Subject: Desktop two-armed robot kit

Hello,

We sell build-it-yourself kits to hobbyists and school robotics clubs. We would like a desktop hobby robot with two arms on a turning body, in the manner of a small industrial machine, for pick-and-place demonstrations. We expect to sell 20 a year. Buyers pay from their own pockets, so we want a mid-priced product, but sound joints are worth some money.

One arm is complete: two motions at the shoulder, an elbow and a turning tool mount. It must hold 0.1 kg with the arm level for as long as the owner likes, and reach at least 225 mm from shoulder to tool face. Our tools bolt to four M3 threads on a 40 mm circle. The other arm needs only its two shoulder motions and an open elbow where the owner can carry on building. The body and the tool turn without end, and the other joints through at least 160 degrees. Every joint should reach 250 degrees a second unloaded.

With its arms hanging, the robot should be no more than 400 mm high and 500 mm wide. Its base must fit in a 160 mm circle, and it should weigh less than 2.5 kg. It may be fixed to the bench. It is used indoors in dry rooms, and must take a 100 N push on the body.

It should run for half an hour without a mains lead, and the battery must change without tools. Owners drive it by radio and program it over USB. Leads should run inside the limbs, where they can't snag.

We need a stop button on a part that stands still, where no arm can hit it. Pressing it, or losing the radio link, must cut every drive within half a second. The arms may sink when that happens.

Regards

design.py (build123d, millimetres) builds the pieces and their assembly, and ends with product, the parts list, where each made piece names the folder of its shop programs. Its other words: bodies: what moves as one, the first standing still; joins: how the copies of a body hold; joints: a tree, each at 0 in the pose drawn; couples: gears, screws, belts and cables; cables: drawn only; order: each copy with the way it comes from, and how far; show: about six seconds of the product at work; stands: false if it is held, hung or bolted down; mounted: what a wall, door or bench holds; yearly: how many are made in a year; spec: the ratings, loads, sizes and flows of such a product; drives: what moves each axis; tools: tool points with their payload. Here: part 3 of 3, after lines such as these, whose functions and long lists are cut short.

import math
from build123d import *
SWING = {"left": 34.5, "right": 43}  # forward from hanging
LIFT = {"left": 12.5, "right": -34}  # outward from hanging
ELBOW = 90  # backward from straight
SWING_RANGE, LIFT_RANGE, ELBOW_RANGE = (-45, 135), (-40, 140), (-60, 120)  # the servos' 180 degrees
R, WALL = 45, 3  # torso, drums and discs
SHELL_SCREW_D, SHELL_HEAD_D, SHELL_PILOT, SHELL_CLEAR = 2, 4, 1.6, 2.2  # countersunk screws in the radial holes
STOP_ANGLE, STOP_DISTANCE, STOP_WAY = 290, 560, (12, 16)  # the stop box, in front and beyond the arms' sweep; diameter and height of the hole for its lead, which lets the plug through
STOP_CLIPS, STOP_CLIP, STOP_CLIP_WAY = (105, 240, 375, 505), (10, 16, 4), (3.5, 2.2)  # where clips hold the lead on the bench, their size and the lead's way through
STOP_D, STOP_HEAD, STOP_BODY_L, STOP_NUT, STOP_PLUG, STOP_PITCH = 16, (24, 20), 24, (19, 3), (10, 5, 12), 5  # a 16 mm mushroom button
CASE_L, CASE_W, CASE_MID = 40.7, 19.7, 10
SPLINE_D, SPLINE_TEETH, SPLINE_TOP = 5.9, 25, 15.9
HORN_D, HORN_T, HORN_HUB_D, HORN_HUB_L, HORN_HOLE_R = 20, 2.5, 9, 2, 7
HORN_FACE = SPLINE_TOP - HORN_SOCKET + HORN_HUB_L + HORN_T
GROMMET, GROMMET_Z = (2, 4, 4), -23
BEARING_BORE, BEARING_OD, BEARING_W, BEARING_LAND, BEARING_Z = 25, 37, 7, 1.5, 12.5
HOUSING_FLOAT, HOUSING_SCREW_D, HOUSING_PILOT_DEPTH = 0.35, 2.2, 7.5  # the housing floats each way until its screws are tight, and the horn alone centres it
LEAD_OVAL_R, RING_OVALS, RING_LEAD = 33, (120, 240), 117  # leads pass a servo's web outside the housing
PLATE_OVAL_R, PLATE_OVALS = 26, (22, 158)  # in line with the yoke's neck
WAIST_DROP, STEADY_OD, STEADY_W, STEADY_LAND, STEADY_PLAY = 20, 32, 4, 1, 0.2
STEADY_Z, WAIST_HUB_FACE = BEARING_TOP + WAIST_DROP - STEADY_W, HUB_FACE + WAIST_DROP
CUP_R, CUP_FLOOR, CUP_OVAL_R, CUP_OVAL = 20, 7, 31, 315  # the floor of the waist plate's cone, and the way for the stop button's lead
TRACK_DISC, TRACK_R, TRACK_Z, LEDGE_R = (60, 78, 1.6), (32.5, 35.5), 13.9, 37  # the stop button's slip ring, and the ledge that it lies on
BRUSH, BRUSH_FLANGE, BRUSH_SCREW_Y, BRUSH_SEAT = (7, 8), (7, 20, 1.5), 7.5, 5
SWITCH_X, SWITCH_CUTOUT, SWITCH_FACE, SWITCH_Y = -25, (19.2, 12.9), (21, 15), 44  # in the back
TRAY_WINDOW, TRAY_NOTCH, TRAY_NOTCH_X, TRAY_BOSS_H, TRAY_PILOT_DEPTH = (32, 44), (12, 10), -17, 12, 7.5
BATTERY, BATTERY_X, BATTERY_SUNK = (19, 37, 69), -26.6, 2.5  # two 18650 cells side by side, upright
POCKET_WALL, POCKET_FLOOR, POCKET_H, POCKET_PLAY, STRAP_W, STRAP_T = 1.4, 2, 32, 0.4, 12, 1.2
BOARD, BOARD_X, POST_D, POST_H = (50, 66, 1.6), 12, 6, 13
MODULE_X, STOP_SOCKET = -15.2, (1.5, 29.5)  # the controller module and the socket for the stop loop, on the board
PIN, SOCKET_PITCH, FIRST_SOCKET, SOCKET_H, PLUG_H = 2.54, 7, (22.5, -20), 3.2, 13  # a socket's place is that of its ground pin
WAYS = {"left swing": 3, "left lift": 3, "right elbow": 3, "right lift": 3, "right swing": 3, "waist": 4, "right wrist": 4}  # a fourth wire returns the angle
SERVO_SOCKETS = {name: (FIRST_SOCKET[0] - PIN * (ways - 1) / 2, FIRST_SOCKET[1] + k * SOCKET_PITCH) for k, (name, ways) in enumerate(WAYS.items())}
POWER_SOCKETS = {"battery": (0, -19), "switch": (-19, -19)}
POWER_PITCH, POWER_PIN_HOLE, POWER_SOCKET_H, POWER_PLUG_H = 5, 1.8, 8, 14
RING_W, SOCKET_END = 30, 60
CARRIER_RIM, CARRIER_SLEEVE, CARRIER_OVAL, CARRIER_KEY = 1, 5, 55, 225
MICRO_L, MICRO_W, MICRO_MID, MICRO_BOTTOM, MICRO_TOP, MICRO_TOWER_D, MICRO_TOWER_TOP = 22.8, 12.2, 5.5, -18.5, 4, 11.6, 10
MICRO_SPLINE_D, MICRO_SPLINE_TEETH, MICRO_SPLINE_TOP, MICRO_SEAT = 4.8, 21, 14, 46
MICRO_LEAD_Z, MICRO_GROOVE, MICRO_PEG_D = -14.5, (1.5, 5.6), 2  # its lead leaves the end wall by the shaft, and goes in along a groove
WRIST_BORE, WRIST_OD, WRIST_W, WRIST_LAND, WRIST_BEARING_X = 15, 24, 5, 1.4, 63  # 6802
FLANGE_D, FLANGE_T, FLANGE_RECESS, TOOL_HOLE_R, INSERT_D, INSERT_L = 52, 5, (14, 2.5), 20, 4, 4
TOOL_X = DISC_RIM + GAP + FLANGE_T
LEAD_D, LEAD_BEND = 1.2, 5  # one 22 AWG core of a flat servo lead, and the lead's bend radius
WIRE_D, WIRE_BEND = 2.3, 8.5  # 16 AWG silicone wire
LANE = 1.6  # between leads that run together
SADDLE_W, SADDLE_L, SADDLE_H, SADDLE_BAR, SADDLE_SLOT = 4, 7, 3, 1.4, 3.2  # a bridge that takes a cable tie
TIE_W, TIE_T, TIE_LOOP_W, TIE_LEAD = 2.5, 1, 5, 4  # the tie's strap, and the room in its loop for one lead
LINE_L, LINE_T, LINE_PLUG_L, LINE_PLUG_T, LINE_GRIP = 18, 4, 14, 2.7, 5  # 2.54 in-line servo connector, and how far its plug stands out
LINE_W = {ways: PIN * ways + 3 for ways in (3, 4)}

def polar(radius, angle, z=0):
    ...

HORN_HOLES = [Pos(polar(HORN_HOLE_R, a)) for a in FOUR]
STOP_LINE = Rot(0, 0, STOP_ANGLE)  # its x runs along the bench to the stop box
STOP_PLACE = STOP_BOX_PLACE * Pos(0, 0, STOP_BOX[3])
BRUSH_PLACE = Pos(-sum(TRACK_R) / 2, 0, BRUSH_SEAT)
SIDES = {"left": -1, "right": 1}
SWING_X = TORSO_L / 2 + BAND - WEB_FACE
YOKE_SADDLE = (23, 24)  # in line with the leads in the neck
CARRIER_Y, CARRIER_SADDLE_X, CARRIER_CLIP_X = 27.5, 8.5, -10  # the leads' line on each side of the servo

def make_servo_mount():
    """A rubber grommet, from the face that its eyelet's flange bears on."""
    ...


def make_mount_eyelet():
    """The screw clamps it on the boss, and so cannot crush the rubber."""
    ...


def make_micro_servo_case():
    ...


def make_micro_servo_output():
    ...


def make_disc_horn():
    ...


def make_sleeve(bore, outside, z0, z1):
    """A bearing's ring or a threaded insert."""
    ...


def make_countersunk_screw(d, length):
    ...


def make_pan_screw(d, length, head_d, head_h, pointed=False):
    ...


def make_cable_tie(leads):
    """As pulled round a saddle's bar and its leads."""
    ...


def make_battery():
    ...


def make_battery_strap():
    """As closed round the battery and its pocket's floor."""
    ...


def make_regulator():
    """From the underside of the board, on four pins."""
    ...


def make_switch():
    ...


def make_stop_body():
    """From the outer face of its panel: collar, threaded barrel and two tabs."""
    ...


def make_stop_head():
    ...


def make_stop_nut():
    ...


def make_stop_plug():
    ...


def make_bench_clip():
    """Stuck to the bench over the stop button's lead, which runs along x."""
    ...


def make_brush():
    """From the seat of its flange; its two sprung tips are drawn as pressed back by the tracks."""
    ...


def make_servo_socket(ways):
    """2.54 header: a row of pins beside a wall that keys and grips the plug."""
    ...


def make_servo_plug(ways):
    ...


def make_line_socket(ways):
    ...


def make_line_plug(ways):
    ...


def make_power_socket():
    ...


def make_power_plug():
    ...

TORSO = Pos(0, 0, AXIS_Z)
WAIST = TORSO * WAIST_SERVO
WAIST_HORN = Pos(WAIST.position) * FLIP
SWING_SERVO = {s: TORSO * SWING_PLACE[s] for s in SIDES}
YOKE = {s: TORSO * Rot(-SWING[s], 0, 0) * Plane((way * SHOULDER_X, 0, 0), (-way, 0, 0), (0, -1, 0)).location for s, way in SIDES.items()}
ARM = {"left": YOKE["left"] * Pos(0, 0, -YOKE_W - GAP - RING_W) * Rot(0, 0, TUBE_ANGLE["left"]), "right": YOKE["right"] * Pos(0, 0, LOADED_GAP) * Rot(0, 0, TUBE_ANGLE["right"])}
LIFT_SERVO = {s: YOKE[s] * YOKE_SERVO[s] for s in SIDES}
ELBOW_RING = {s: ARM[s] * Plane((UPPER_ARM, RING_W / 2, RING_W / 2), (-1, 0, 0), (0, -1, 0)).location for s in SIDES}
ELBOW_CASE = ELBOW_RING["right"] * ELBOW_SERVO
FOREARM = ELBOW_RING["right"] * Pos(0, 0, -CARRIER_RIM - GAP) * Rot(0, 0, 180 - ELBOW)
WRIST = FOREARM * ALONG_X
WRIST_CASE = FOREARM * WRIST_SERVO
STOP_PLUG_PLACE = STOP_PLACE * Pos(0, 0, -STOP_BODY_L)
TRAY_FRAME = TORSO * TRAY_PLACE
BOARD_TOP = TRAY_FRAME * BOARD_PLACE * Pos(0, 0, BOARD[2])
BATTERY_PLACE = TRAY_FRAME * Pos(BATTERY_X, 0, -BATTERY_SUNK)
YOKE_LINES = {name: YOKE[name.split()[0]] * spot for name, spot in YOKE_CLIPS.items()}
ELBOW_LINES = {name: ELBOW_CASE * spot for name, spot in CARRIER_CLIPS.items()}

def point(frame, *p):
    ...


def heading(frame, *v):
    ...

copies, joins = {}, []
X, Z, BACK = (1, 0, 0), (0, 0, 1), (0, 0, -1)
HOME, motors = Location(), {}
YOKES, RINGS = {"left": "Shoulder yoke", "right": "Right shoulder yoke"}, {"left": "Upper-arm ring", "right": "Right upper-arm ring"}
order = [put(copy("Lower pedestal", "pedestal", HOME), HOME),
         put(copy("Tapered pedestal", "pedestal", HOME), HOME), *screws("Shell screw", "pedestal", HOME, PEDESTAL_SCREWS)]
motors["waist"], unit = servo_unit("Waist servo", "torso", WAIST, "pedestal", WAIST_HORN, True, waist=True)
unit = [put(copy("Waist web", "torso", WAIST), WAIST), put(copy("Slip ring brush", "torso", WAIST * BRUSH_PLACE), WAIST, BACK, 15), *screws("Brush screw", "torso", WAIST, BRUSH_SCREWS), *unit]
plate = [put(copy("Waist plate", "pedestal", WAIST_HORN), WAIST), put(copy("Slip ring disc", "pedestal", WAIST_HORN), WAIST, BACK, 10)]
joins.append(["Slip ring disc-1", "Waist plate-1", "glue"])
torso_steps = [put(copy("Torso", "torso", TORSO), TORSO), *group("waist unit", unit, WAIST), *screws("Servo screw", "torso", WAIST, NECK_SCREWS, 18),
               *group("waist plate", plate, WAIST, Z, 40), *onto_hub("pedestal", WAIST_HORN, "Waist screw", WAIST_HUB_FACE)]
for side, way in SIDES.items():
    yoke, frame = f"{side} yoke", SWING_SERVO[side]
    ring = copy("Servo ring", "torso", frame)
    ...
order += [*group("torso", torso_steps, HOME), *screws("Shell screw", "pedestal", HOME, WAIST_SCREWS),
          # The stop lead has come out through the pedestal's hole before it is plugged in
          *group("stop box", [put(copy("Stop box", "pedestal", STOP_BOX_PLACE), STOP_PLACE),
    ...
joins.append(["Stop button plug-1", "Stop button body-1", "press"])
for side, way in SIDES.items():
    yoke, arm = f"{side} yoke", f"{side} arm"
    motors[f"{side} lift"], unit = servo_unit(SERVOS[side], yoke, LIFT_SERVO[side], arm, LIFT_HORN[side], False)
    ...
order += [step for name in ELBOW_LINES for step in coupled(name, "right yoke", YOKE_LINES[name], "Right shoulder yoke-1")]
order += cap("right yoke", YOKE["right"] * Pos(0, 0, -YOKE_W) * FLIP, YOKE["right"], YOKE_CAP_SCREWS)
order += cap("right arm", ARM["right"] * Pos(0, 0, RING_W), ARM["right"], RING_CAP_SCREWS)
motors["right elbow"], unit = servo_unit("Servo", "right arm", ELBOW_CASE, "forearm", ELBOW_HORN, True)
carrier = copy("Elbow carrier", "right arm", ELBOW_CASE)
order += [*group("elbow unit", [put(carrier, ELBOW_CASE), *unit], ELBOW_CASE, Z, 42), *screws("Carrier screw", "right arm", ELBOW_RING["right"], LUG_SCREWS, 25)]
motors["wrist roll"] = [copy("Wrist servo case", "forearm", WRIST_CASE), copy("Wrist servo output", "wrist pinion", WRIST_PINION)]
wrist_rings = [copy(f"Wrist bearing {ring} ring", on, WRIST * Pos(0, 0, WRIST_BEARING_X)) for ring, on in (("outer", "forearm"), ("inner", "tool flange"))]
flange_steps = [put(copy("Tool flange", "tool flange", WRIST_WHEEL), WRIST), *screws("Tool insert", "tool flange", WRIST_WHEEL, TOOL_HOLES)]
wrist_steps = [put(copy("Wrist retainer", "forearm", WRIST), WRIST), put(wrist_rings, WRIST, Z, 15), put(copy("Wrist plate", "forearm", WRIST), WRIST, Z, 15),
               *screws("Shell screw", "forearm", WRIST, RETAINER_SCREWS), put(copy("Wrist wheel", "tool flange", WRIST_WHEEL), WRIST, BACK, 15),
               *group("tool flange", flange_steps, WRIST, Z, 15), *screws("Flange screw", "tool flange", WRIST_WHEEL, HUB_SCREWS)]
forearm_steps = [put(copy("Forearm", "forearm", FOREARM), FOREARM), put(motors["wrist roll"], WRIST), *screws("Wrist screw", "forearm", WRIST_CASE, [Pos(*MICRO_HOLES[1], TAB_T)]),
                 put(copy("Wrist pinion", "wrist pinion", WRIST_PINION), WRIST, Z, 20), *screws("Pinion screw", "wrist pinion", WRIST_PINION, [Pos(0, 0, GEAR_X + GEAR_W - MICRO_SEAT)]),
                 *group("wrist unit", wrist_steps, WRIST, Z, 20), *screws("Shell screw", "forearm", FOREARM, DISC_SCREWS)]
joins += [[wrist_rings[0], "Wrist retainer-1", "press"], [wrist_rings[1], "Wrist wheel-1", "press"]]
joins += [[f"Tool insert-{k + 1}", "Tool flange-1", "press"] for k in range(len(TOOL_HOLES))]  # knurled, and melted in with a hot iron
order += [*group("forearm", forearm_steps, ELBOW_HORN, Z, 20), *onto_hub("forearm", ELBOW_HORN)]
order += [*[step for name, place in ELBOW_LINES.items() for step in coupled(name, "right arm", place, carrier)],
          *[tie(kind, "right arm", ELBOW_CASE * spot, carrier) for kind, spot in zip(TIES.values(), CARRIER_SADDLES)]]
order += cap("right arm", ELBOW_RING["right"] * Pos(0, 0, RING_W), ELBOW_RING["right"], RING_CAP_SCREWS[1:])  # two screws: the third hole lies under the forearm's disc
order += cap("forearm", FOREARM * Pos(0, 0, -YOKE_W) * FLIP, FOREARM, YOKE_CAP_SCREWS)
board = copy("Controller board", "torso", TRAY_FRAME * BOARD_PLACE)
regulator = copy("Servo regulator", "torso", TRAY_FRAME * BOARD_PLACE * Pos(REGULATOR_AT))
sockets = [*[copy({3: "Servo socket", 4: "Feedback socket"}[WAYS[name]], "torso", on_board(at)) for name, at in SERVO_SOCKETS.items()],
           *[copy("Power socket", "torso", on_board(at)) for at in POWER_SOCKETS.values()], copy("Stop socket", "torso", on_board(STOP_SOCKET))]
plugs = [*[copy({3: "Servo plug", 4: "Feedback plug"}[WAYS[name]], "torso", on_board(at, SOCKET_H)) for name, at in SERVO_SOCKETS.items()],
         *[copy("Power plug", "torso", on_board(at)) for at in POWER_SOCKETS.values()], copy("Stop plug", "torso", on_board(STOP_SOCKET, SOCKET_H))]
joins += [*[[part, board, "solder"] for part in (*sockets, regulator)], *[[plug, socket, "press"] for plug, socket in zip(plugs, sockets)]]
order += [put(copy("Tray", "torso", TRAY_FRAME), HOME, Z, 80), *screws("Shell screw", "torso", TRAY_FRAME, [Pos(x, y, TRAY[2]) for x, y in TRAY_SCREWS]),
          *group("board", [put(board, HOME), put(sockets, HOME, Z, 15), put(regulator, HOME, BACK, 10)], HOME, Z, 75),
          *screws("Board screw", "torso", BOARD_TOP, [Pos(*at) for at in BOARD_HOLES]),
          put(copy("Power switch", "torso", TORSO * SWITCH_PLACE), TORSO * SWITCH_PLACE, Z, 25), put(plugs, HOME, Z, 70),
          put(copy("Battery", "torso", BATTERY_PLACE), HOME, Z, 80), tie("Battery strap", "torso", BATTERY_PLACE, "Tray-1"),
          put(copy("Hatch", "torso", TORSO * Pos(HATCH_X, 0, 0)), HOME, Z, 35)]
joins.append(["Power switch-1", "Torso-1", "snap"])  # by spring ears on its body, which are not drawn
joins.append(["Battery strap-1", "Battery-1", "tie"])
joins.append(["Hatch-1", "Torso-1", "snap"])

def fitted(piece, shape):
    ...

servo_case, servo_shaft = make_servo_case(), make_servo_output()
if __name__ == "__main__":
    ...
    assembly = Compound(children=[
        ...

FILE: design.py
        *fitted("Waist servo case", servo_case),  # Waist servo case
        *fitted("Waist servo output", servo_shaft),  # Waist servo output
        *fitted("Wrist servo case", make_micro_servo_case()),  # Wrist servo case
        *fitted("Wrist servo output", make_micro_servo_output()),  # Wrist servo output
        *fitted("Disc horn", make_disc_horn()),  # Disc horn
        *fitted("Servo mount", make_servo_mount()),  # Servo mount
        *fitted("Mount eyelet", make_mount_eyelet()),  # Mount eyelet
        *fitted("Joint bearing outer ring", make_sleeve(28.9, BEARING_OD, 0, BEARING_W)),  # Joint bearing outer ring
        *fitted("Joint bearing inner ring", make_sleeve(BEARING_BORE, 28.8, 0, BEARING_W)),  # Joint bearing inner ring
        *fitted("Steady bearing outer ring", make_sleeve(27.3, STEADY_OD, 0, STEADY_W)),  # Steady bearing outer ring
        *fitted("Steady bearing inner ring", make_sleeve(BEARING_BORE, 27.2, 0, STEADY_W)),  # Steady bearing inner ring
        *fitted("Wrist bearing outer ring", make_sleeve(18, WRIST_OD, 0, WRIST_W)),  # Wrist bearing outer ring
        *fitted("Wrist bearing inner ring", make_sleeve(WRIST_BORE, 17.9, 0, WRIST_W)),  # Wrist bearing inner ring
        *fitted("Battery", make_battery()),  # Battery
        *fitted("Battery strap", make_battery_strap()),  # Battery strap
        *fitted("Servo regulator", make_regulator()),  # Servo regulator
        *fitted("Power switch", make_switch()),  # Power switch
        *fitted("Stop button body", make_stop_body()),  # Stop button body
        *fitted("Stop button head", make_stop_head()),  # Stop button head
        *fitted("Stop button nut", make_stop_nut()),  # Stop button nut
        *fitted("Stop button plug", make_stop_plug()),  # Stop button plug
        *fitted("Bench clip", make_bench_clip()),  # Bench clip
        *fitted("Slip ring disc", make_sleeve(*TRACK_DISC[:2], TRACK_Z, TRACK_Z + TRACK_DISC[2])),  # Slip ring disc
        *fitted("Slip ring brush", make_brush()),  # Slip ring brush
        *fitted("Stop socket", make_servo_socket(2)),  # Stop socket
        *fitted("Stop plug", make_servo_plug(2)),  # Stop plug
        *fitted("Servo socket", make_servo_socket(3)),  # Servo socket
        *fitted("Servo plug", make_servo_plug(3)),  # Servo plug
        *fitted("Feedback socket", make_servo_socket(4)),  # Feedback socket
        *fitted("Feedback plug", make_servo_plug(4)),  # Feedback plug
        *fitted("3-way line socket", make_line_socket(3)),  # 3-way line socket
        *fitted("3-way line plug", make_line_plug(3)),  # 3-way line plug
        *fitted("4-way line socket", make_line_socket(4)),  # 4-way line socket
        *fitted("4-way line plug", make_line_plug(4)),  # 4-way line plug
        *fitted("Power socket", make_power_socket()),  # Power socket
        *fitted("Power plug", make_power_plug()),  # Power plug
        *fitted("Lead tie", make_cable_tie(1)),  # Lead tie
        *fitted("Bundle tie", make_cable_tie(3)),  # Bundle tie
        *fitted("Shell screw", make_countersunk_screw(SHELL_SCREW_D, 8)),  # Shell screw
        *fitted("Housing screw", make_pan_screw(HOUSING_SCREW_D, 9.5, 4.2, 1.8, True)),  # Housing screw
        *fitted("Carrier screw", make_pan_screw(2.9, 9.5, 5.5, 2.4, True)),  # Carrier screw
        *fitted("Servo screw", make_pan_screw(2.9, 9.5, 5.5, 2.4, True)),  # Servo screw
        *fitted("Tab screw", make_pan_screw(2.9, 13, 5.5, 2.4, True)),  # Tab screw
        *fitted("Wrist screw", make_pan_screw(2.2, 9.5, 4.2, 1.8, True)),  # Wrist screw
        *fitted("Flange screw", make_pan_screw(2.2, 13, 4.2, 1.8, True)),  # Flange screw
        *fitted("Board screw", make_pan_screw(2.2, 6.5, 4.2, 1.8, True)),  # Board screw
        *fitted("Brush screw", make_pan_screw(2.2, 6.5, 4.2, 1.8, True)),  # Brush screw
        *fitted("Horn screw", make_pan_screw(3, 10, 5.6, 2.4)),  # Horn screw
        *fitted("Waist screw", make_pan_screw(3, 10 + WAIST_DROP, 5.6, 2.4)),  # Waist screw
        *fitted("Centre screw", make_pan_screw(3, 6, 5.6, 2.4)),  # Centre screw
        *fitted("Pinion screw", make_pan_screw(2, 5, 4, 1.6)),  # Pinion screw
        *fitted("Tool insert", make_sleeve(3, INSERT_D, -INSERT_L, 0)),  # Tool insert
    ])


def via(link, frame, *corners):
    return [(link, (frame * Pos(*c)).position) for c in corners]


def rounded_path(corners, bend):
    """Link, place and heading at the ends of a path and at both ends of each corner's bend."""
    ways = [(b - a).normalized() for (_, a), (_, b) in zip(corners, corners[1:])]
    path = [(*corners[0], ways[0])]
    for (link, at), before, after in zip(corners[1:], ways, ways[1:]):
        back = bend * math.tan(math.radians(before.get_angle(after)) / 2)
        path += [(link, at - before * back, before), (link, at + after * back, after)]
    return path + [(*corners[-1], ways[-1])]


def wire(path, d, finish):
    return {"d": d, "finish": finish, "through": [[link, [round(v, 2) for v in at], [round(v, 4) for v in way]] for link, at, way in path]}


def lead(channel, corners, across, bend=LEAD_BEND):
    """A flat lead: ground, rail, pulse and perhaps angle side by side, or the two cores of the stop loop, lying along across where they end."""
    path, sides, ways = rounded_path(corners, bend), [Vector(across)], 2 if channel == "stop" else WAYS[channel]
    for (_, _, way), (_, _, after) in reversed(list(zip(path, path[1:]))):
        sides.insert(0, sides[0] - (way + after) * (sides[0].dot(way) / (1 + way.dot(after))))
    return [wire([(link, at + side * ((k - (ways - 1) / 2) * LEAD_D), way) for (link, at, way), side in zip(path, sides)], LEAD_D, f"{colour} plastic")
            for k, colour in enumerate(("brown", "red", "orange", "yellow")[:ways])]


def to_servo(channel, corners, link, frame):
    x = CASE_MID - CASE_L / 2
    return lead(channel, corners + via(link, frame, (x - 10, 0, GROMMET_Z), (x - GROMMET[0], 0, GROMMET_Z)), heading(frame, 0, 1, 0))


def to_socket(channel, corners, link, place, run=4):
    """An extension, which ends in the back of an in-line socket."""
    z = LINE_W[WAYS[channel]] / 2
    return lead(channel, corners + via(link, place, (-LINE_L / 2 - run, 0, z), (-LINE_L / 2, 0, z)), heading(place, *Z))


def from_line(channel, link, place, run=6):
    x, z = LINE_L / 2 + LINE_GRIP, LINE_W[WAYS[channel]] / 2
    return via(link, place, (x, 0, z), (x + run, 0, z))


def from_plug(channel, height):
    x, y = SERVO_SOCKETS[channel]
    return via("torso", BOARD_TOP, (x, y, SOCKET_H + PLUG_H), (x, y, height))


def through_swing(side, lane):
    """Through the servo ring's web, a hairpin loop round the bearing housing, through the horn plate and along the yoke's neck."""
    way, yoke, shift = SIDES[side], f"{side} yoke", LANE * lane
    at = lambda radius, back, z: polar(radius, -way * (90 + back), z)  # back: degrees from the top toward the rear
    mouth = PLATE_OVALS[0] + SWING[side] + 3.5 * lane + 0.2
    loop = [*[at(LEAD_OVAL_R - shift, RING_LEAD - 90, z) for z in (-12, 13.5)], at(33.5 - shift, 52, 13.5), at(33.5 - shift, 76, 14), at(33.5 - shift, 100, 14), at(37, 125 - 4 * lane, 11.5)]
    back = [at(24, 130 - 4 * lane, 17.5), at(PLATE_OVAL_R + 1 + shift, 95, 17.5), at(PLATE_OVAL_R, mouth, 17.5)]
    neck = (YOKE[side].inverse() * SWING_SERVO[side] * Pos(back[-1])).position
    return via("torso", SWING_SERVO[side], *loop) + via(yoke, SWING_SERVO[side], *back) + via(yoke, YOKE[side], (YOKE_SADDLE[0] - SADDLE_L, -way * YOKE_SADDLE[1], neck.Z))


def through_lift(lane):
    """Through the opening in the right yoke's web, round the bearing in a slack bow and down the tube."""
    r = LEAD_OVAL_R + 1.5 * lane
    bow = [polar(r + 1, a, 13 - 2 * lane) for a in (150, 120, 90)]
    return (via("right yoke", YOKE["right"], (-r, -12, -9), (-r, 1, -9), (-r, 1, 13 - 2 * lane), *bow)
            + via("right arm", ARM["right"], (33, -2.5 * lane, RING_W / 2 - 2 * lane)) + via("right arm", ELBOW_RING["right"], (38, -2.5 * lane, RING_W / 2 + 2)))


def past_battery(z):
    """Along the torso's front and round the battery's left side."""
    return via("torso", TORSO, (22, -28, z), (-39, -28, z))


def power_wire(socket, pole, height, finish, *corners):
    x, y = POWER_SOCKETS[socket]
    y += pole * POWER_PITCH / 2
    rise = via("torso", BOARD_TOP, (x, y, POWER_PLUG_H), (x, y, height))
    return wire(rounded_path(rise + [("torso", Vector(c.X, c.Y, rise[1][1].Z if k == 0 else c.Z)) for k, (_, c) in enumerate(corners)], WIRE_BEND), WIRE_D, finish)


# Rails
# 7.4 V: Li-ion pack, 8.4 V full, 20 A, with its own protection -> XT30 -> 20 A fuse -> XT30 -> rocker switch, which cuts every drive -> step-down module.
#   The robot has no charge input: the pack is unplugged, lifted out through the hatch and charged by its own lead on a 2S balance charger.
#   The controller reads its voltage, and parks the arms at 6.8 V.
# 6 V servo rail: from the step-down module, 15 A and 20 A for seconds, 1000 uF; all seven servos stalled ask 17.8 A, the show about 3 A. All seven hang behind
#   the cut-out, two 35 A transistors side by side, and each has its own resettable fuse, which holds its rated load and opens on a jam or a pinched lead:
#   1.5 A for the right swing and lift, 0.35 A for the wrist, 1.1 A for the rest.
# Logic: 6 V ahead of the cut-out -> diode and 47 uF -> controller module, 0.1 A, which runs on 5 to 21 V. The diode keeps the power of its USB socket, also in the back, off the servos.
# Each servo holds its own driver and angle sensor; one lead brings it ground, the rail and its pulse: left swing D3, left lift D4, right elbow D5, right lift D6,
#   right swing D7, waist D9, right wrist D12. The endless waist and wrist send their absolute angle back on a fourth wire, to D8 and D11, and the controller closes their loops.
# Stop: the controller beats on D10 while it hears the remote. The beat runs through the slip ring, the stop button's closed contact and back to a watchdog and to D2.
#   0.26 s after the last beat, be it the button, the remote's stop, a broken wire, a lost link or a hung program, the watchdog opens the cut-out, whatever the program does,
#   and shorts the servos' side through 0.47 ohm, so that each motor brakes through its driver's diodes and the arms sink. Within that time the controller, which misses
#   the beat on D2, lets go of the arms and brakes the waist with its motor: 0.21 s and 31 degrees from full speed with both arms out. It starts again only when told to.
# Only the stop loop crosses the endless waist, and no wire the wrist. There are no holding brakes and no fans.
# Extensions of silicone wire run from the board to in-line sockets in the yokes, and on to those in the elbow; each servo's own lead plugs in beside it.
# Leads are drawn at the length of their way, without their spare length
HUG = CASE_MID - CASE_L / 2 - 1  # the left lift lead lies against its case
MICRO_HUG = MICRO_MID - MICRO_L / 2 - LEAD_D / 2 - 0.1
TERMINAL_Y, LEAD_Z = SWITCH_Y - 15, WALL - CARRIER_RIM + SADDLE_H + TIE_LEAD / 2
cables = [
    *to_servo("left swing", from_plug("left swing", 22) + past_battery(12) + via("torso", TORSO, (-39, 22, 14)), "torso", SWING_SERVO["left"]),
    *to_servo("right swing", from_plug("right swing", 24) + via("torso", TORSO, (SWING_X + GROMMET_Z, 22, 14)), "torso", SWING_SERVO["right"]),
    *to_servo("waist", from_plug("waist", 32) + via("torso", TRAY_FRAME, (TRAY_NOTCH_X, 24.5, 49), (TRAY_NOTCH_X, 24.5, -4.5)), "torso", WAIST),
    *to_socket("left lift", from_plug("left lift", 26) + past_battery(16) + via("torso", TORSO, (-39, 0, 26)) + through_swing("left", -1), "left yoke", YOKE_LINES["left lift"]),
    *lead("left lift", from_line("left lift", "left yoke", YOKE_LINES["left lift"])
          + via("left yoke", LIFT_SERVO["left"], (-27, 0, -2.8), (HUG, 0, -2.8), (HUG, 0, GROMMET_Z + GROMMET[2] / 2)), heading(LIFT_SERVO["left"], 0, 1, 0)),
    *[core for name, height, lane in (("right lift", 33, 1), ("right elbow", 36, 0), ("right wrist", 30, -1))
      for core in to_socket(name, from_plug(name, height) + through_swing("right", lane), "right yoke", YOKE_LINES[name])],

    *to_servo("right lift", from_line("right lift", "right yoke", YOKE_LINES["right lift"]) + via("right yoke", YOKE["right"], (-24.5, -12, GROMMET_Z)), "right yoke", LIFT_SERVO["right"]),
    *to_socket("right elbow", from_line("right elbow", "right yoke", YOKE_LINES["right elbow"], 9) + through_lift(-1)
               + via("right arm", ELBOW_RING["right"], (29, 18, 12), (20, CARRIER_Y, LEAD_Z)), "right arm", ELBOW_LINES["right elbow"], 2),
    *to_servo("right elbow", from_line("right elbow", "right arm", ELBOW_LINES["right elbow"]) + via("right arm", ELBOW_RING["right"], (-26, 14, 32)), "right arm", ELBOW_CASE),
    *to_socket("right wrist", from_line("right wrist", "right yoke", YOKE_LINES["right wrist"]) + through_lift(1)
               + via("right arm", ELBOW_RING["right"], (33, -15, 16), (CARRIER_CLIP_X - LINE_L / 2 - 6, -15, 13)), "right arm", ELBOW_LINES["right wrist"], 6),
    *lead("right wrist", from_line("right wrist", "right arm", ELBOW_LINES["right wrist"], 8)
          + via("right arm", ELBOW_RING["right"], polar(LEAD_OVAL_R, -CARRIER_OVAL, LEAD_Z + 1.5), *[polar(LEAD_OVAL_R, a, -6) for a in (-CARRIER_OVAL, 270, 235, 200)])
          + via("forearm", FOREARM, polar(LEAD_OVAL_R, 72, -4)) + via("forearm", WRIST_CASE, (MICRO_HUG, 0, MICRO_BOTTOM - 6), (MICRO_HUG, 0, MICRO_LEAD_Z - LEAD_D)), heading(WRIST_CASE, 0, 1, 0)),
    *lead("stop", via("torso", BOARD_TOP, (*STOP_SOCKET, SOCKET_H + PLUG_H), (*STOP_SOCKET, 24), (STOP_SOCKET[0] + 8, 36, 20), (STOP_SOCKET[0] + 8, 36, -8))
          + via("torso", TRAY_FRAME, (STOP_SOCKET[0] + BOARD_X, 22, 6.5), (TRAY_NOTCH_X + 2, 22, 6.5), (TRAY_NOTCH_X + 2, 29, -3))
          + via("torso", WAIST, (-27, 0, -14)) + via("torso", WAIST * BRUSH_PLACE, (0, 0, -8), (0, 0, -BRUSH_FLANGE[2])), heading(WAIST, *X), 4),
    *lead("stop", via("pedestal", WAIST_HORN, polar(TRACK_R[0], CUP_OVAL, TRACK_Z + TRACK_DISC[2]), polar(CUP_OVAL_R, CUP_OVAL, WAIST_HUB_FACE + 10))
          + via("pedestal", STOP_LINE, (25, 0, STOP_WAY[1]), (60, 0, STOP_WAY[1]), (90, 0, 1), (STOP_DISTANCE, 0, 1))
          + via("pedestal", STOP_PLUG_PLACE, (0, 0, -STOP_PLUG[2])), heading(STOP_PLACE, 0, 1, 0)),
    *[power_wire("battery", pole, 40 - 2 * pole, finish, *via("torso", BATTERY_PLACE, (BATTERY[0] / 2, -STRAP_W / 2 - 2, 0))) for pole, finish in ((-1, "black rubber"), (1, "red rubber"))],
    *[power_wire("switch", pole, 26.5 - 1.5 * pole, "red rubber", *via("torso", TORSO, (-2, TERMINAL_Y, 0), (SWITCH_X + 3.5 * pole, TERMINAL_Y, 16.5 - 1.5 * pole), (SWITCH_X + 3.5 * pole, TERMINAL_Y, 2.4)))
      for pole in (-1, 1)],
]


def printed(folder, finish="white plastic"):
    """Sintered nylon, left white or dyed."""
    return {"folder": folder, "material": "PA12", "finish": finish}


def tapped(d, pitch, top, depth, at=(0, 0)):
    return {"male": False, "d": d, "pitch": pitch, "from": [*at, top], "to": [*at, top - depth]}


def hinge(name, on, moves, frame, way, travel=None, now=0):
    joint = {"name": name, "type": "hinge", "on": on, "moves": moves, "at": point(frame, 0, 0, 0), "axis": heading(frame, *way)}
    return joint | ({"range": [end - now for end in travel]} if travel else {})


ARM_SERVO = "MG996R metal-gear servo, 4.8 to 6 V, 11 kg cm, 2.5 A at stall, 180 degrees"
SHOULDER_SERVO = "digital steel-gear servo in the standard case, 4.8 to 6.8 V, 41 kg cm and 3.5 A at stall on 6 V, 180 degrees"
WAIST_MOTOR = "continuous-rotation metal-gear servo in the standard case, with absolute magnetic angle output, 4.8 to 6.8 V, 20 kg cm and 2.5 A at stall on 6 V, 50 rpm"
WRIST_MOTOR = "continuous-rotation metal-gear micro servo, with absolute magnetic angle output, 4.8 to 6 V, 3.5 kg cm, 0.8 A at stall, 70 rpm"
STEADY_BEARING = "ball bearing 6705, 25 x 32 x 4, shielded"
STOP_BUTTON = "emergency stop switch for a 16 mm hole, latching mushroom button, twist to release, 1 NC contact"
# Stall torque on 6 V at the joint, N m, and speed, degrees a second; the wrist's are after its gears
RATINGS = {"waist": (1.96, 300), "left swing": (1.08, 350), "left lift": (1.08, 350), "right swing": (4, 330), "right lift": (4, 330),
           "right elbow": (1.08, 350), "wrist roll": (0.3, 400)}
LINKS = ["pedestal", "torso", "left yoke", "left arm", "right yoke", "right arm", "forearm", "wrist pinion", "tool flange"]

product = {
    "name": "Desktop dual-arm hobby robot",
    "yearly": 20,
    "pieces": {
        **{name: printed(name.lower().replace(" ", "_").replace("-", "_")) for name in (
            "Lower pedestal", "Tapered pedestal", "Waist plate", "Waist web", "Torso", "Hatch", "Tray", *YOKES.values(), *RINGS.values(), "Arm tube",
            "Elbow ring", "Elbow carrier", "Forearm", "Drum cap", "Wrist plate", "Wrist pinion", "Tool flange")},
        # What has a bearing's seat is turned from rod, since a print cannot hold a fit
        **{name: {"folder": name.lower().replace(" ", "_"), "material": "acetal (POM)", "finish": "white plastic"} for name in (
            "Bearing housing", "Bearing hub", "Waist housing", "Waist hub", "Wrist retainer", "Wrist wheel")},
        "Swing plate": printed("horn_plate", "#8a2c0c plastic"),
        "Servo ring": printed("servo_ring", "#f4561a plastic"),
        "Stop box": printed("stop_box", "yellow plastic"),
        "Controller board": {"folder": "controller_board", "material": "FR4", "finish": "green"},
        "Servo case": {"bought": ARM_SERVO, "finish": "black plastic", "grams": 52},
        "Servo output": {"bought": ARM_SERVO, "finish": "brass", "material": "brass", "grams": 3, "threads": [tapped(3, 0.5, SPLINE_TOP, 6)]},
        "Shoulder servo case": {"bought": SHOULDER_SERVO, "finish": "black plastic", "grams": 63},
        "Shoulder servo output": {"bought": SHOULDER_SERVO, "finish": "steel", "material": "steel", "grams": 3, "threads": [tapped(3, 0.5, SPLINE_TOP, 6)]},
        "Waist servo case": {"bought": WAIST_MOTOR, "finish": "black plastic", "grams": 59},
        "Waist servo output": {"bought": WAIST_MOTOR, "finish": "brass", "material": "brass", "grams": 3, "threads": [tapped(3, 0.5, SPLINE_TOP, 6)]},
        "Wrist servo case": {"bought": WRIST_MOTOR, "finish": "black plastic", "grams": 15},
        "Wrist servo output": {"bought": WRIST_MOTOR, "finish": "brass", "material": "brass", "grams": 1.5, "threads": [tapped(2, 0.4, MICRO_SPLINE_TOP, 4)]},
        "Disc horn": {"bought": "25T disc horn, 20 across, 4 x M3 on 14", "finish": "aluminium", "material": "aluminium 6061-T6", "grams": 2.5,
                      "threads": [tapped(3, 0.5, HORN_FACE, HORN_T, tuple(h.position)[:2]) for h in HORN_HOLES]},
        "Servo mount": {"bought": "rubber mount for a standard servo's tab, 7 x 6.5", "finish": "black rubber", "material": "rubber NBR", "grams": 0.17},
        "Mount eyelet": {"bought": "brass eyelet for a servo mount, 3 x 3.5 x 6.8", "finish": "brass", "material": "brass", "grams": 0.2},
        "Steady bearing outer ring": {"bought": STEADY_BEARING, "finish": "steel", "material": "bearing steel 100Cr6", "grams": 4.5},
        "Steady bearing inner ring": {"bought": STEADY_BEARING, "finish": "steel", "material": "bearing steel 100Cr6", "grams": 2.6},
        "Joint bearing outer ring": {"bought": "BEARING 6805"},
        "Joint bearing inner ring": {"bought": "BEARING 6805"},
        "Wrist bearing outer ring": {"bought": "BEARING 6802"},
        "Wrist bearing inner ring": {"bought": "BEARING 6802"},
        "Battery": {"bought": "Li-ion battery pack, 2 x 18650, 7.4 V 3000 mAh 20 A, with protection board, thermistor, XT30 lead and balance plug", "finish": "blue plastic", "grams": 105},
        "Battery strap": {"bought": "hook-and-loop strap 12 x 220", "finish": "black fabric", "material": "fabric", "grams": 2},
        "Servo regulator": {"bought": "step-down regulator module, 6 V 15 A, 20 A peak, low dropout, with reverse-polarity and over-current protection", "finish": "green plastic", "grams": 18},
        "Power switch": {"bought": "SWITCH rocker", "finish": "black plastic"},  # 20 A at 12 V
        "Stop button body": {"bought": STOP_BUTTON, "finish": "yellow plastic", "grams": 9,
                             "threads": [{"male": True, "d": STOP_D, "pitch": 1, "from": [0, 0, 0], "to": [0, 0, -STOP_BODY_L / 2]}]},
        "Stop button head": {"bought": STOP_BUTTON, "finish": "red plastic", "grams": 4},
        "Stop button nut": {"bought": "panel nut M16 x 1", "finish": "black plastic", "material": "PA6", "grams": 0.4, "threads": [tapped(STOP_D, 1, 0, STOP_NUT[1])]},
        "Stop button plug": {"bought": "2-way plug for 2.8 tabs", "finish": "white plastic", "grams": 0.8},
        "Bench clip": {"bought": "self-adhesive cable clip for a flat two-core lead", "finish": "white plastic", "material": "PA6", "grams": 0.6},
        "Slip ring disc": {"bought": "track disc of a separate pancake slip ring, 60 x 78, two gold-plated tracks with leads, 1 A", "finish": "green plastic", "material": "FR4", "grams": 6},
        "Slip ring brush": {"bought": "brush block of a separate pancake slip ring, two gold-plated tips sprung over 2 mm, with leads, 1 A", "finish": "black plastic", "grams": 1},
        "Stop socket": {"bought": "keyed 2-pin header 2.54, 4 A", "finish": "white plastic", "grams": 0.3},
        "Stop plug": {"bought": "keyed 2-pin plug 2.54, 4 A", "finish": "black plastic", "grams": 0.4},
        "Servo socket": {"bought": "keyed 3-pin header 2.54, 4 A", "finish": "white plastic", "grams": 0.4},
        "Servo plug": {"bought": "keyed 3-pin plug 2.54, 4 A", "finish": "black plastic", "grams": 0.5},
        "Feedback socket": {"bought": "keyed 4-pin header 2.54, 4 A", "finish": "white plastic", "grams": 0.5},
        "Feedback plug": {"bought": "keyed 4-pin plug 2.54, 4 A", "finish": "black plastic", "grams": 0.6},
        **{f"{ways}-way line {half}": {"bought": f"keyed {ways}-pin in-line servo {half} 2.54, 4 A", "finish": "white plastic", "grams": 0.6} for ways in LINE_W for half in ("socket", "plug")},
        "Power socket": {"bought": "XT30 board connector, 15 A, 30 A peak", "finish": "yellow plastic", "grams": 0.9},
        "Power plug": {"bought": "XT30 plug, 15 A, 30 A peak", "finish": "yellow plastic", "grams": 1},
        "Lead tie": {"bought": "cable tie 2.5 x 60", "finish": "white plastic", "material": "PA6", "grams": 0.1},
        "Bundle tie": {"bought": "cable tie 2.5 x 80", "finish": "white plastic", "material": "PA6", "grams": 0.15},
        "Shell screw": {"bought": "WOOD 2x8"},  # a countersunk thread-forming screw for plastics
        "Housing screw": {"bought": "TAPPING 2.2x9.5"},
        "Carrier screw": {"bought": "TAPPING 2.9x9.5"},
        "Servo screw": {"bought": "TAPPING 2.9x9.5"},
        "Tab screw": {"bought": "TAPPING 2.9x13"},
        "Wrist screw": {"bought": "TAPPING 2.2x9.5"},
        "Flange screw": {"bought": "TAPPING 2.2x13"},
        "Board screw": {"bought": "TAPPING 2.2x6.5"},
        "Brush screw": {"bought": "TAPPING 2.2x6.5"},
        "Horn screw": {"bought": "ISO7045 M3x10"},  # set with thread lock
        "Waist screw": {"bought": "ISO7045 M3x30"},  # set with thread lock
        "Centre screw": {"bought": "ISO7045 M3x6"},  # set with thread lock
        "Pinion screw": {"bought": "ISO7045 M2x5"},  # set with thread lock
        "Tool insert": {"bought": "INSERT M3x4"},
    },
    "bodies": {link: [name for name, (on, _) in copies.items() if on == link] for link in LINKS},
    "joins": joins,
    # The ranges are the servos' own; far inward an arm meets the pedestal, which the program must avoid.
    "joints": [
        hinge("waist", "pedestal", "torso", WAIST, BACK),
        *[hinge(f"{s} swing", "torso", f"{s} yoke", SWING_SERVO[s], (0, 0, -way), SWING_RANGE, SWING[s]) for s, way in SIDES.items()],
        *[hinge(f"{s} lift", f"{s} yoke", f"{s} arm", YOKE[s], (0, 0, way), LIFT_RANGE, LIFT[s]) for s, way in SIDES.items()],
        hinge("right elbow", "right arm", "forearm", ELBOW_CASE, Z, ELBOW_RANGE, ELBOW),
        hinge("wrist roll", "forearm", "tool flange", WRIST * Pos(0, 0, WRIST_BEARING_X), Z),
        hinge("wrist pinion", "forearm", "wrist pinion", WRIST_CASE * Pos(0, 0, MICRO_TOWER_TOP), Z),
    ],
    "couples": [{"follows": "wrist pinion", "drive": "wrist roll", "ratio": -1, "between": ["Wrist pinion-1", "Wrist wheel-1"]}],
    # Peak is each servo's stall torque, rated a quarter of it. A level right arm with its payload asks 0.9 N m of swing or lift.
    # With both arms out the waist turns 0.08 kg m2: its rated torque brings that to full speed in 0.9 s.
    "drives": [{"joint": name, "by": motors[name], "rated": stall / 4, "peak": stall, "speed": speed} for name, (stall, speed) in RATINGS.items()],
    "tools": [{"on": "Tool flange-1", "at": point(WRIST, 0, 0, TOOL_X), "payload_kg": 0.1}],
    "cables": cables,
    "order": order,
    "show": [
        {"move": {"waist": -30, "right lift": 44, "right swing": -8, "right elbow": -55, "left swing": -20, "left lift": 15}, "seconds": 1.3},
        {"move": {"right swing": 42, "right elbow": -5, "left swing": 50}, "seconds": 1.1},
        {"move": {"waist": 50, "wrist roll": 180, "right lift": 60, "left lift": 50}, "seconds": 1.4},
        {"move": {"right swing": -18, "right lift": 44, "right elbow": -95, "left swing": -10, "left lift": 20}, "seconds": 1.2},
        {"move": {"waist": 0, "right swing": 0, "right lift": 0, "right elbow": 0, "wrist roll": 0, "left swing": 0, "left lift": 0}, "seconds": 1.3},
    ],
    "stands": False,  # it is screwed to the bench, since an outstretched arm would tip it
    "mounted": ["Lower pedestal-1", "Stop box-1", *[f"Bench clip-{k + 1}" for k in range(len(STOP_CLIPS))]],
    "spec": {"grams": 1900, "volts": 7.4, "loads": [
        {"on": "Tool flange-1", "newtons": 1, "way": [0, 0, -1]},
        {"on": "Torso-1", "newtons": 100, "way": [0, 1, 0]},
        *[{"joint": name, "newton_metres": stall} for name, (stall, _) in RATINGS.items()],
    ]},
}
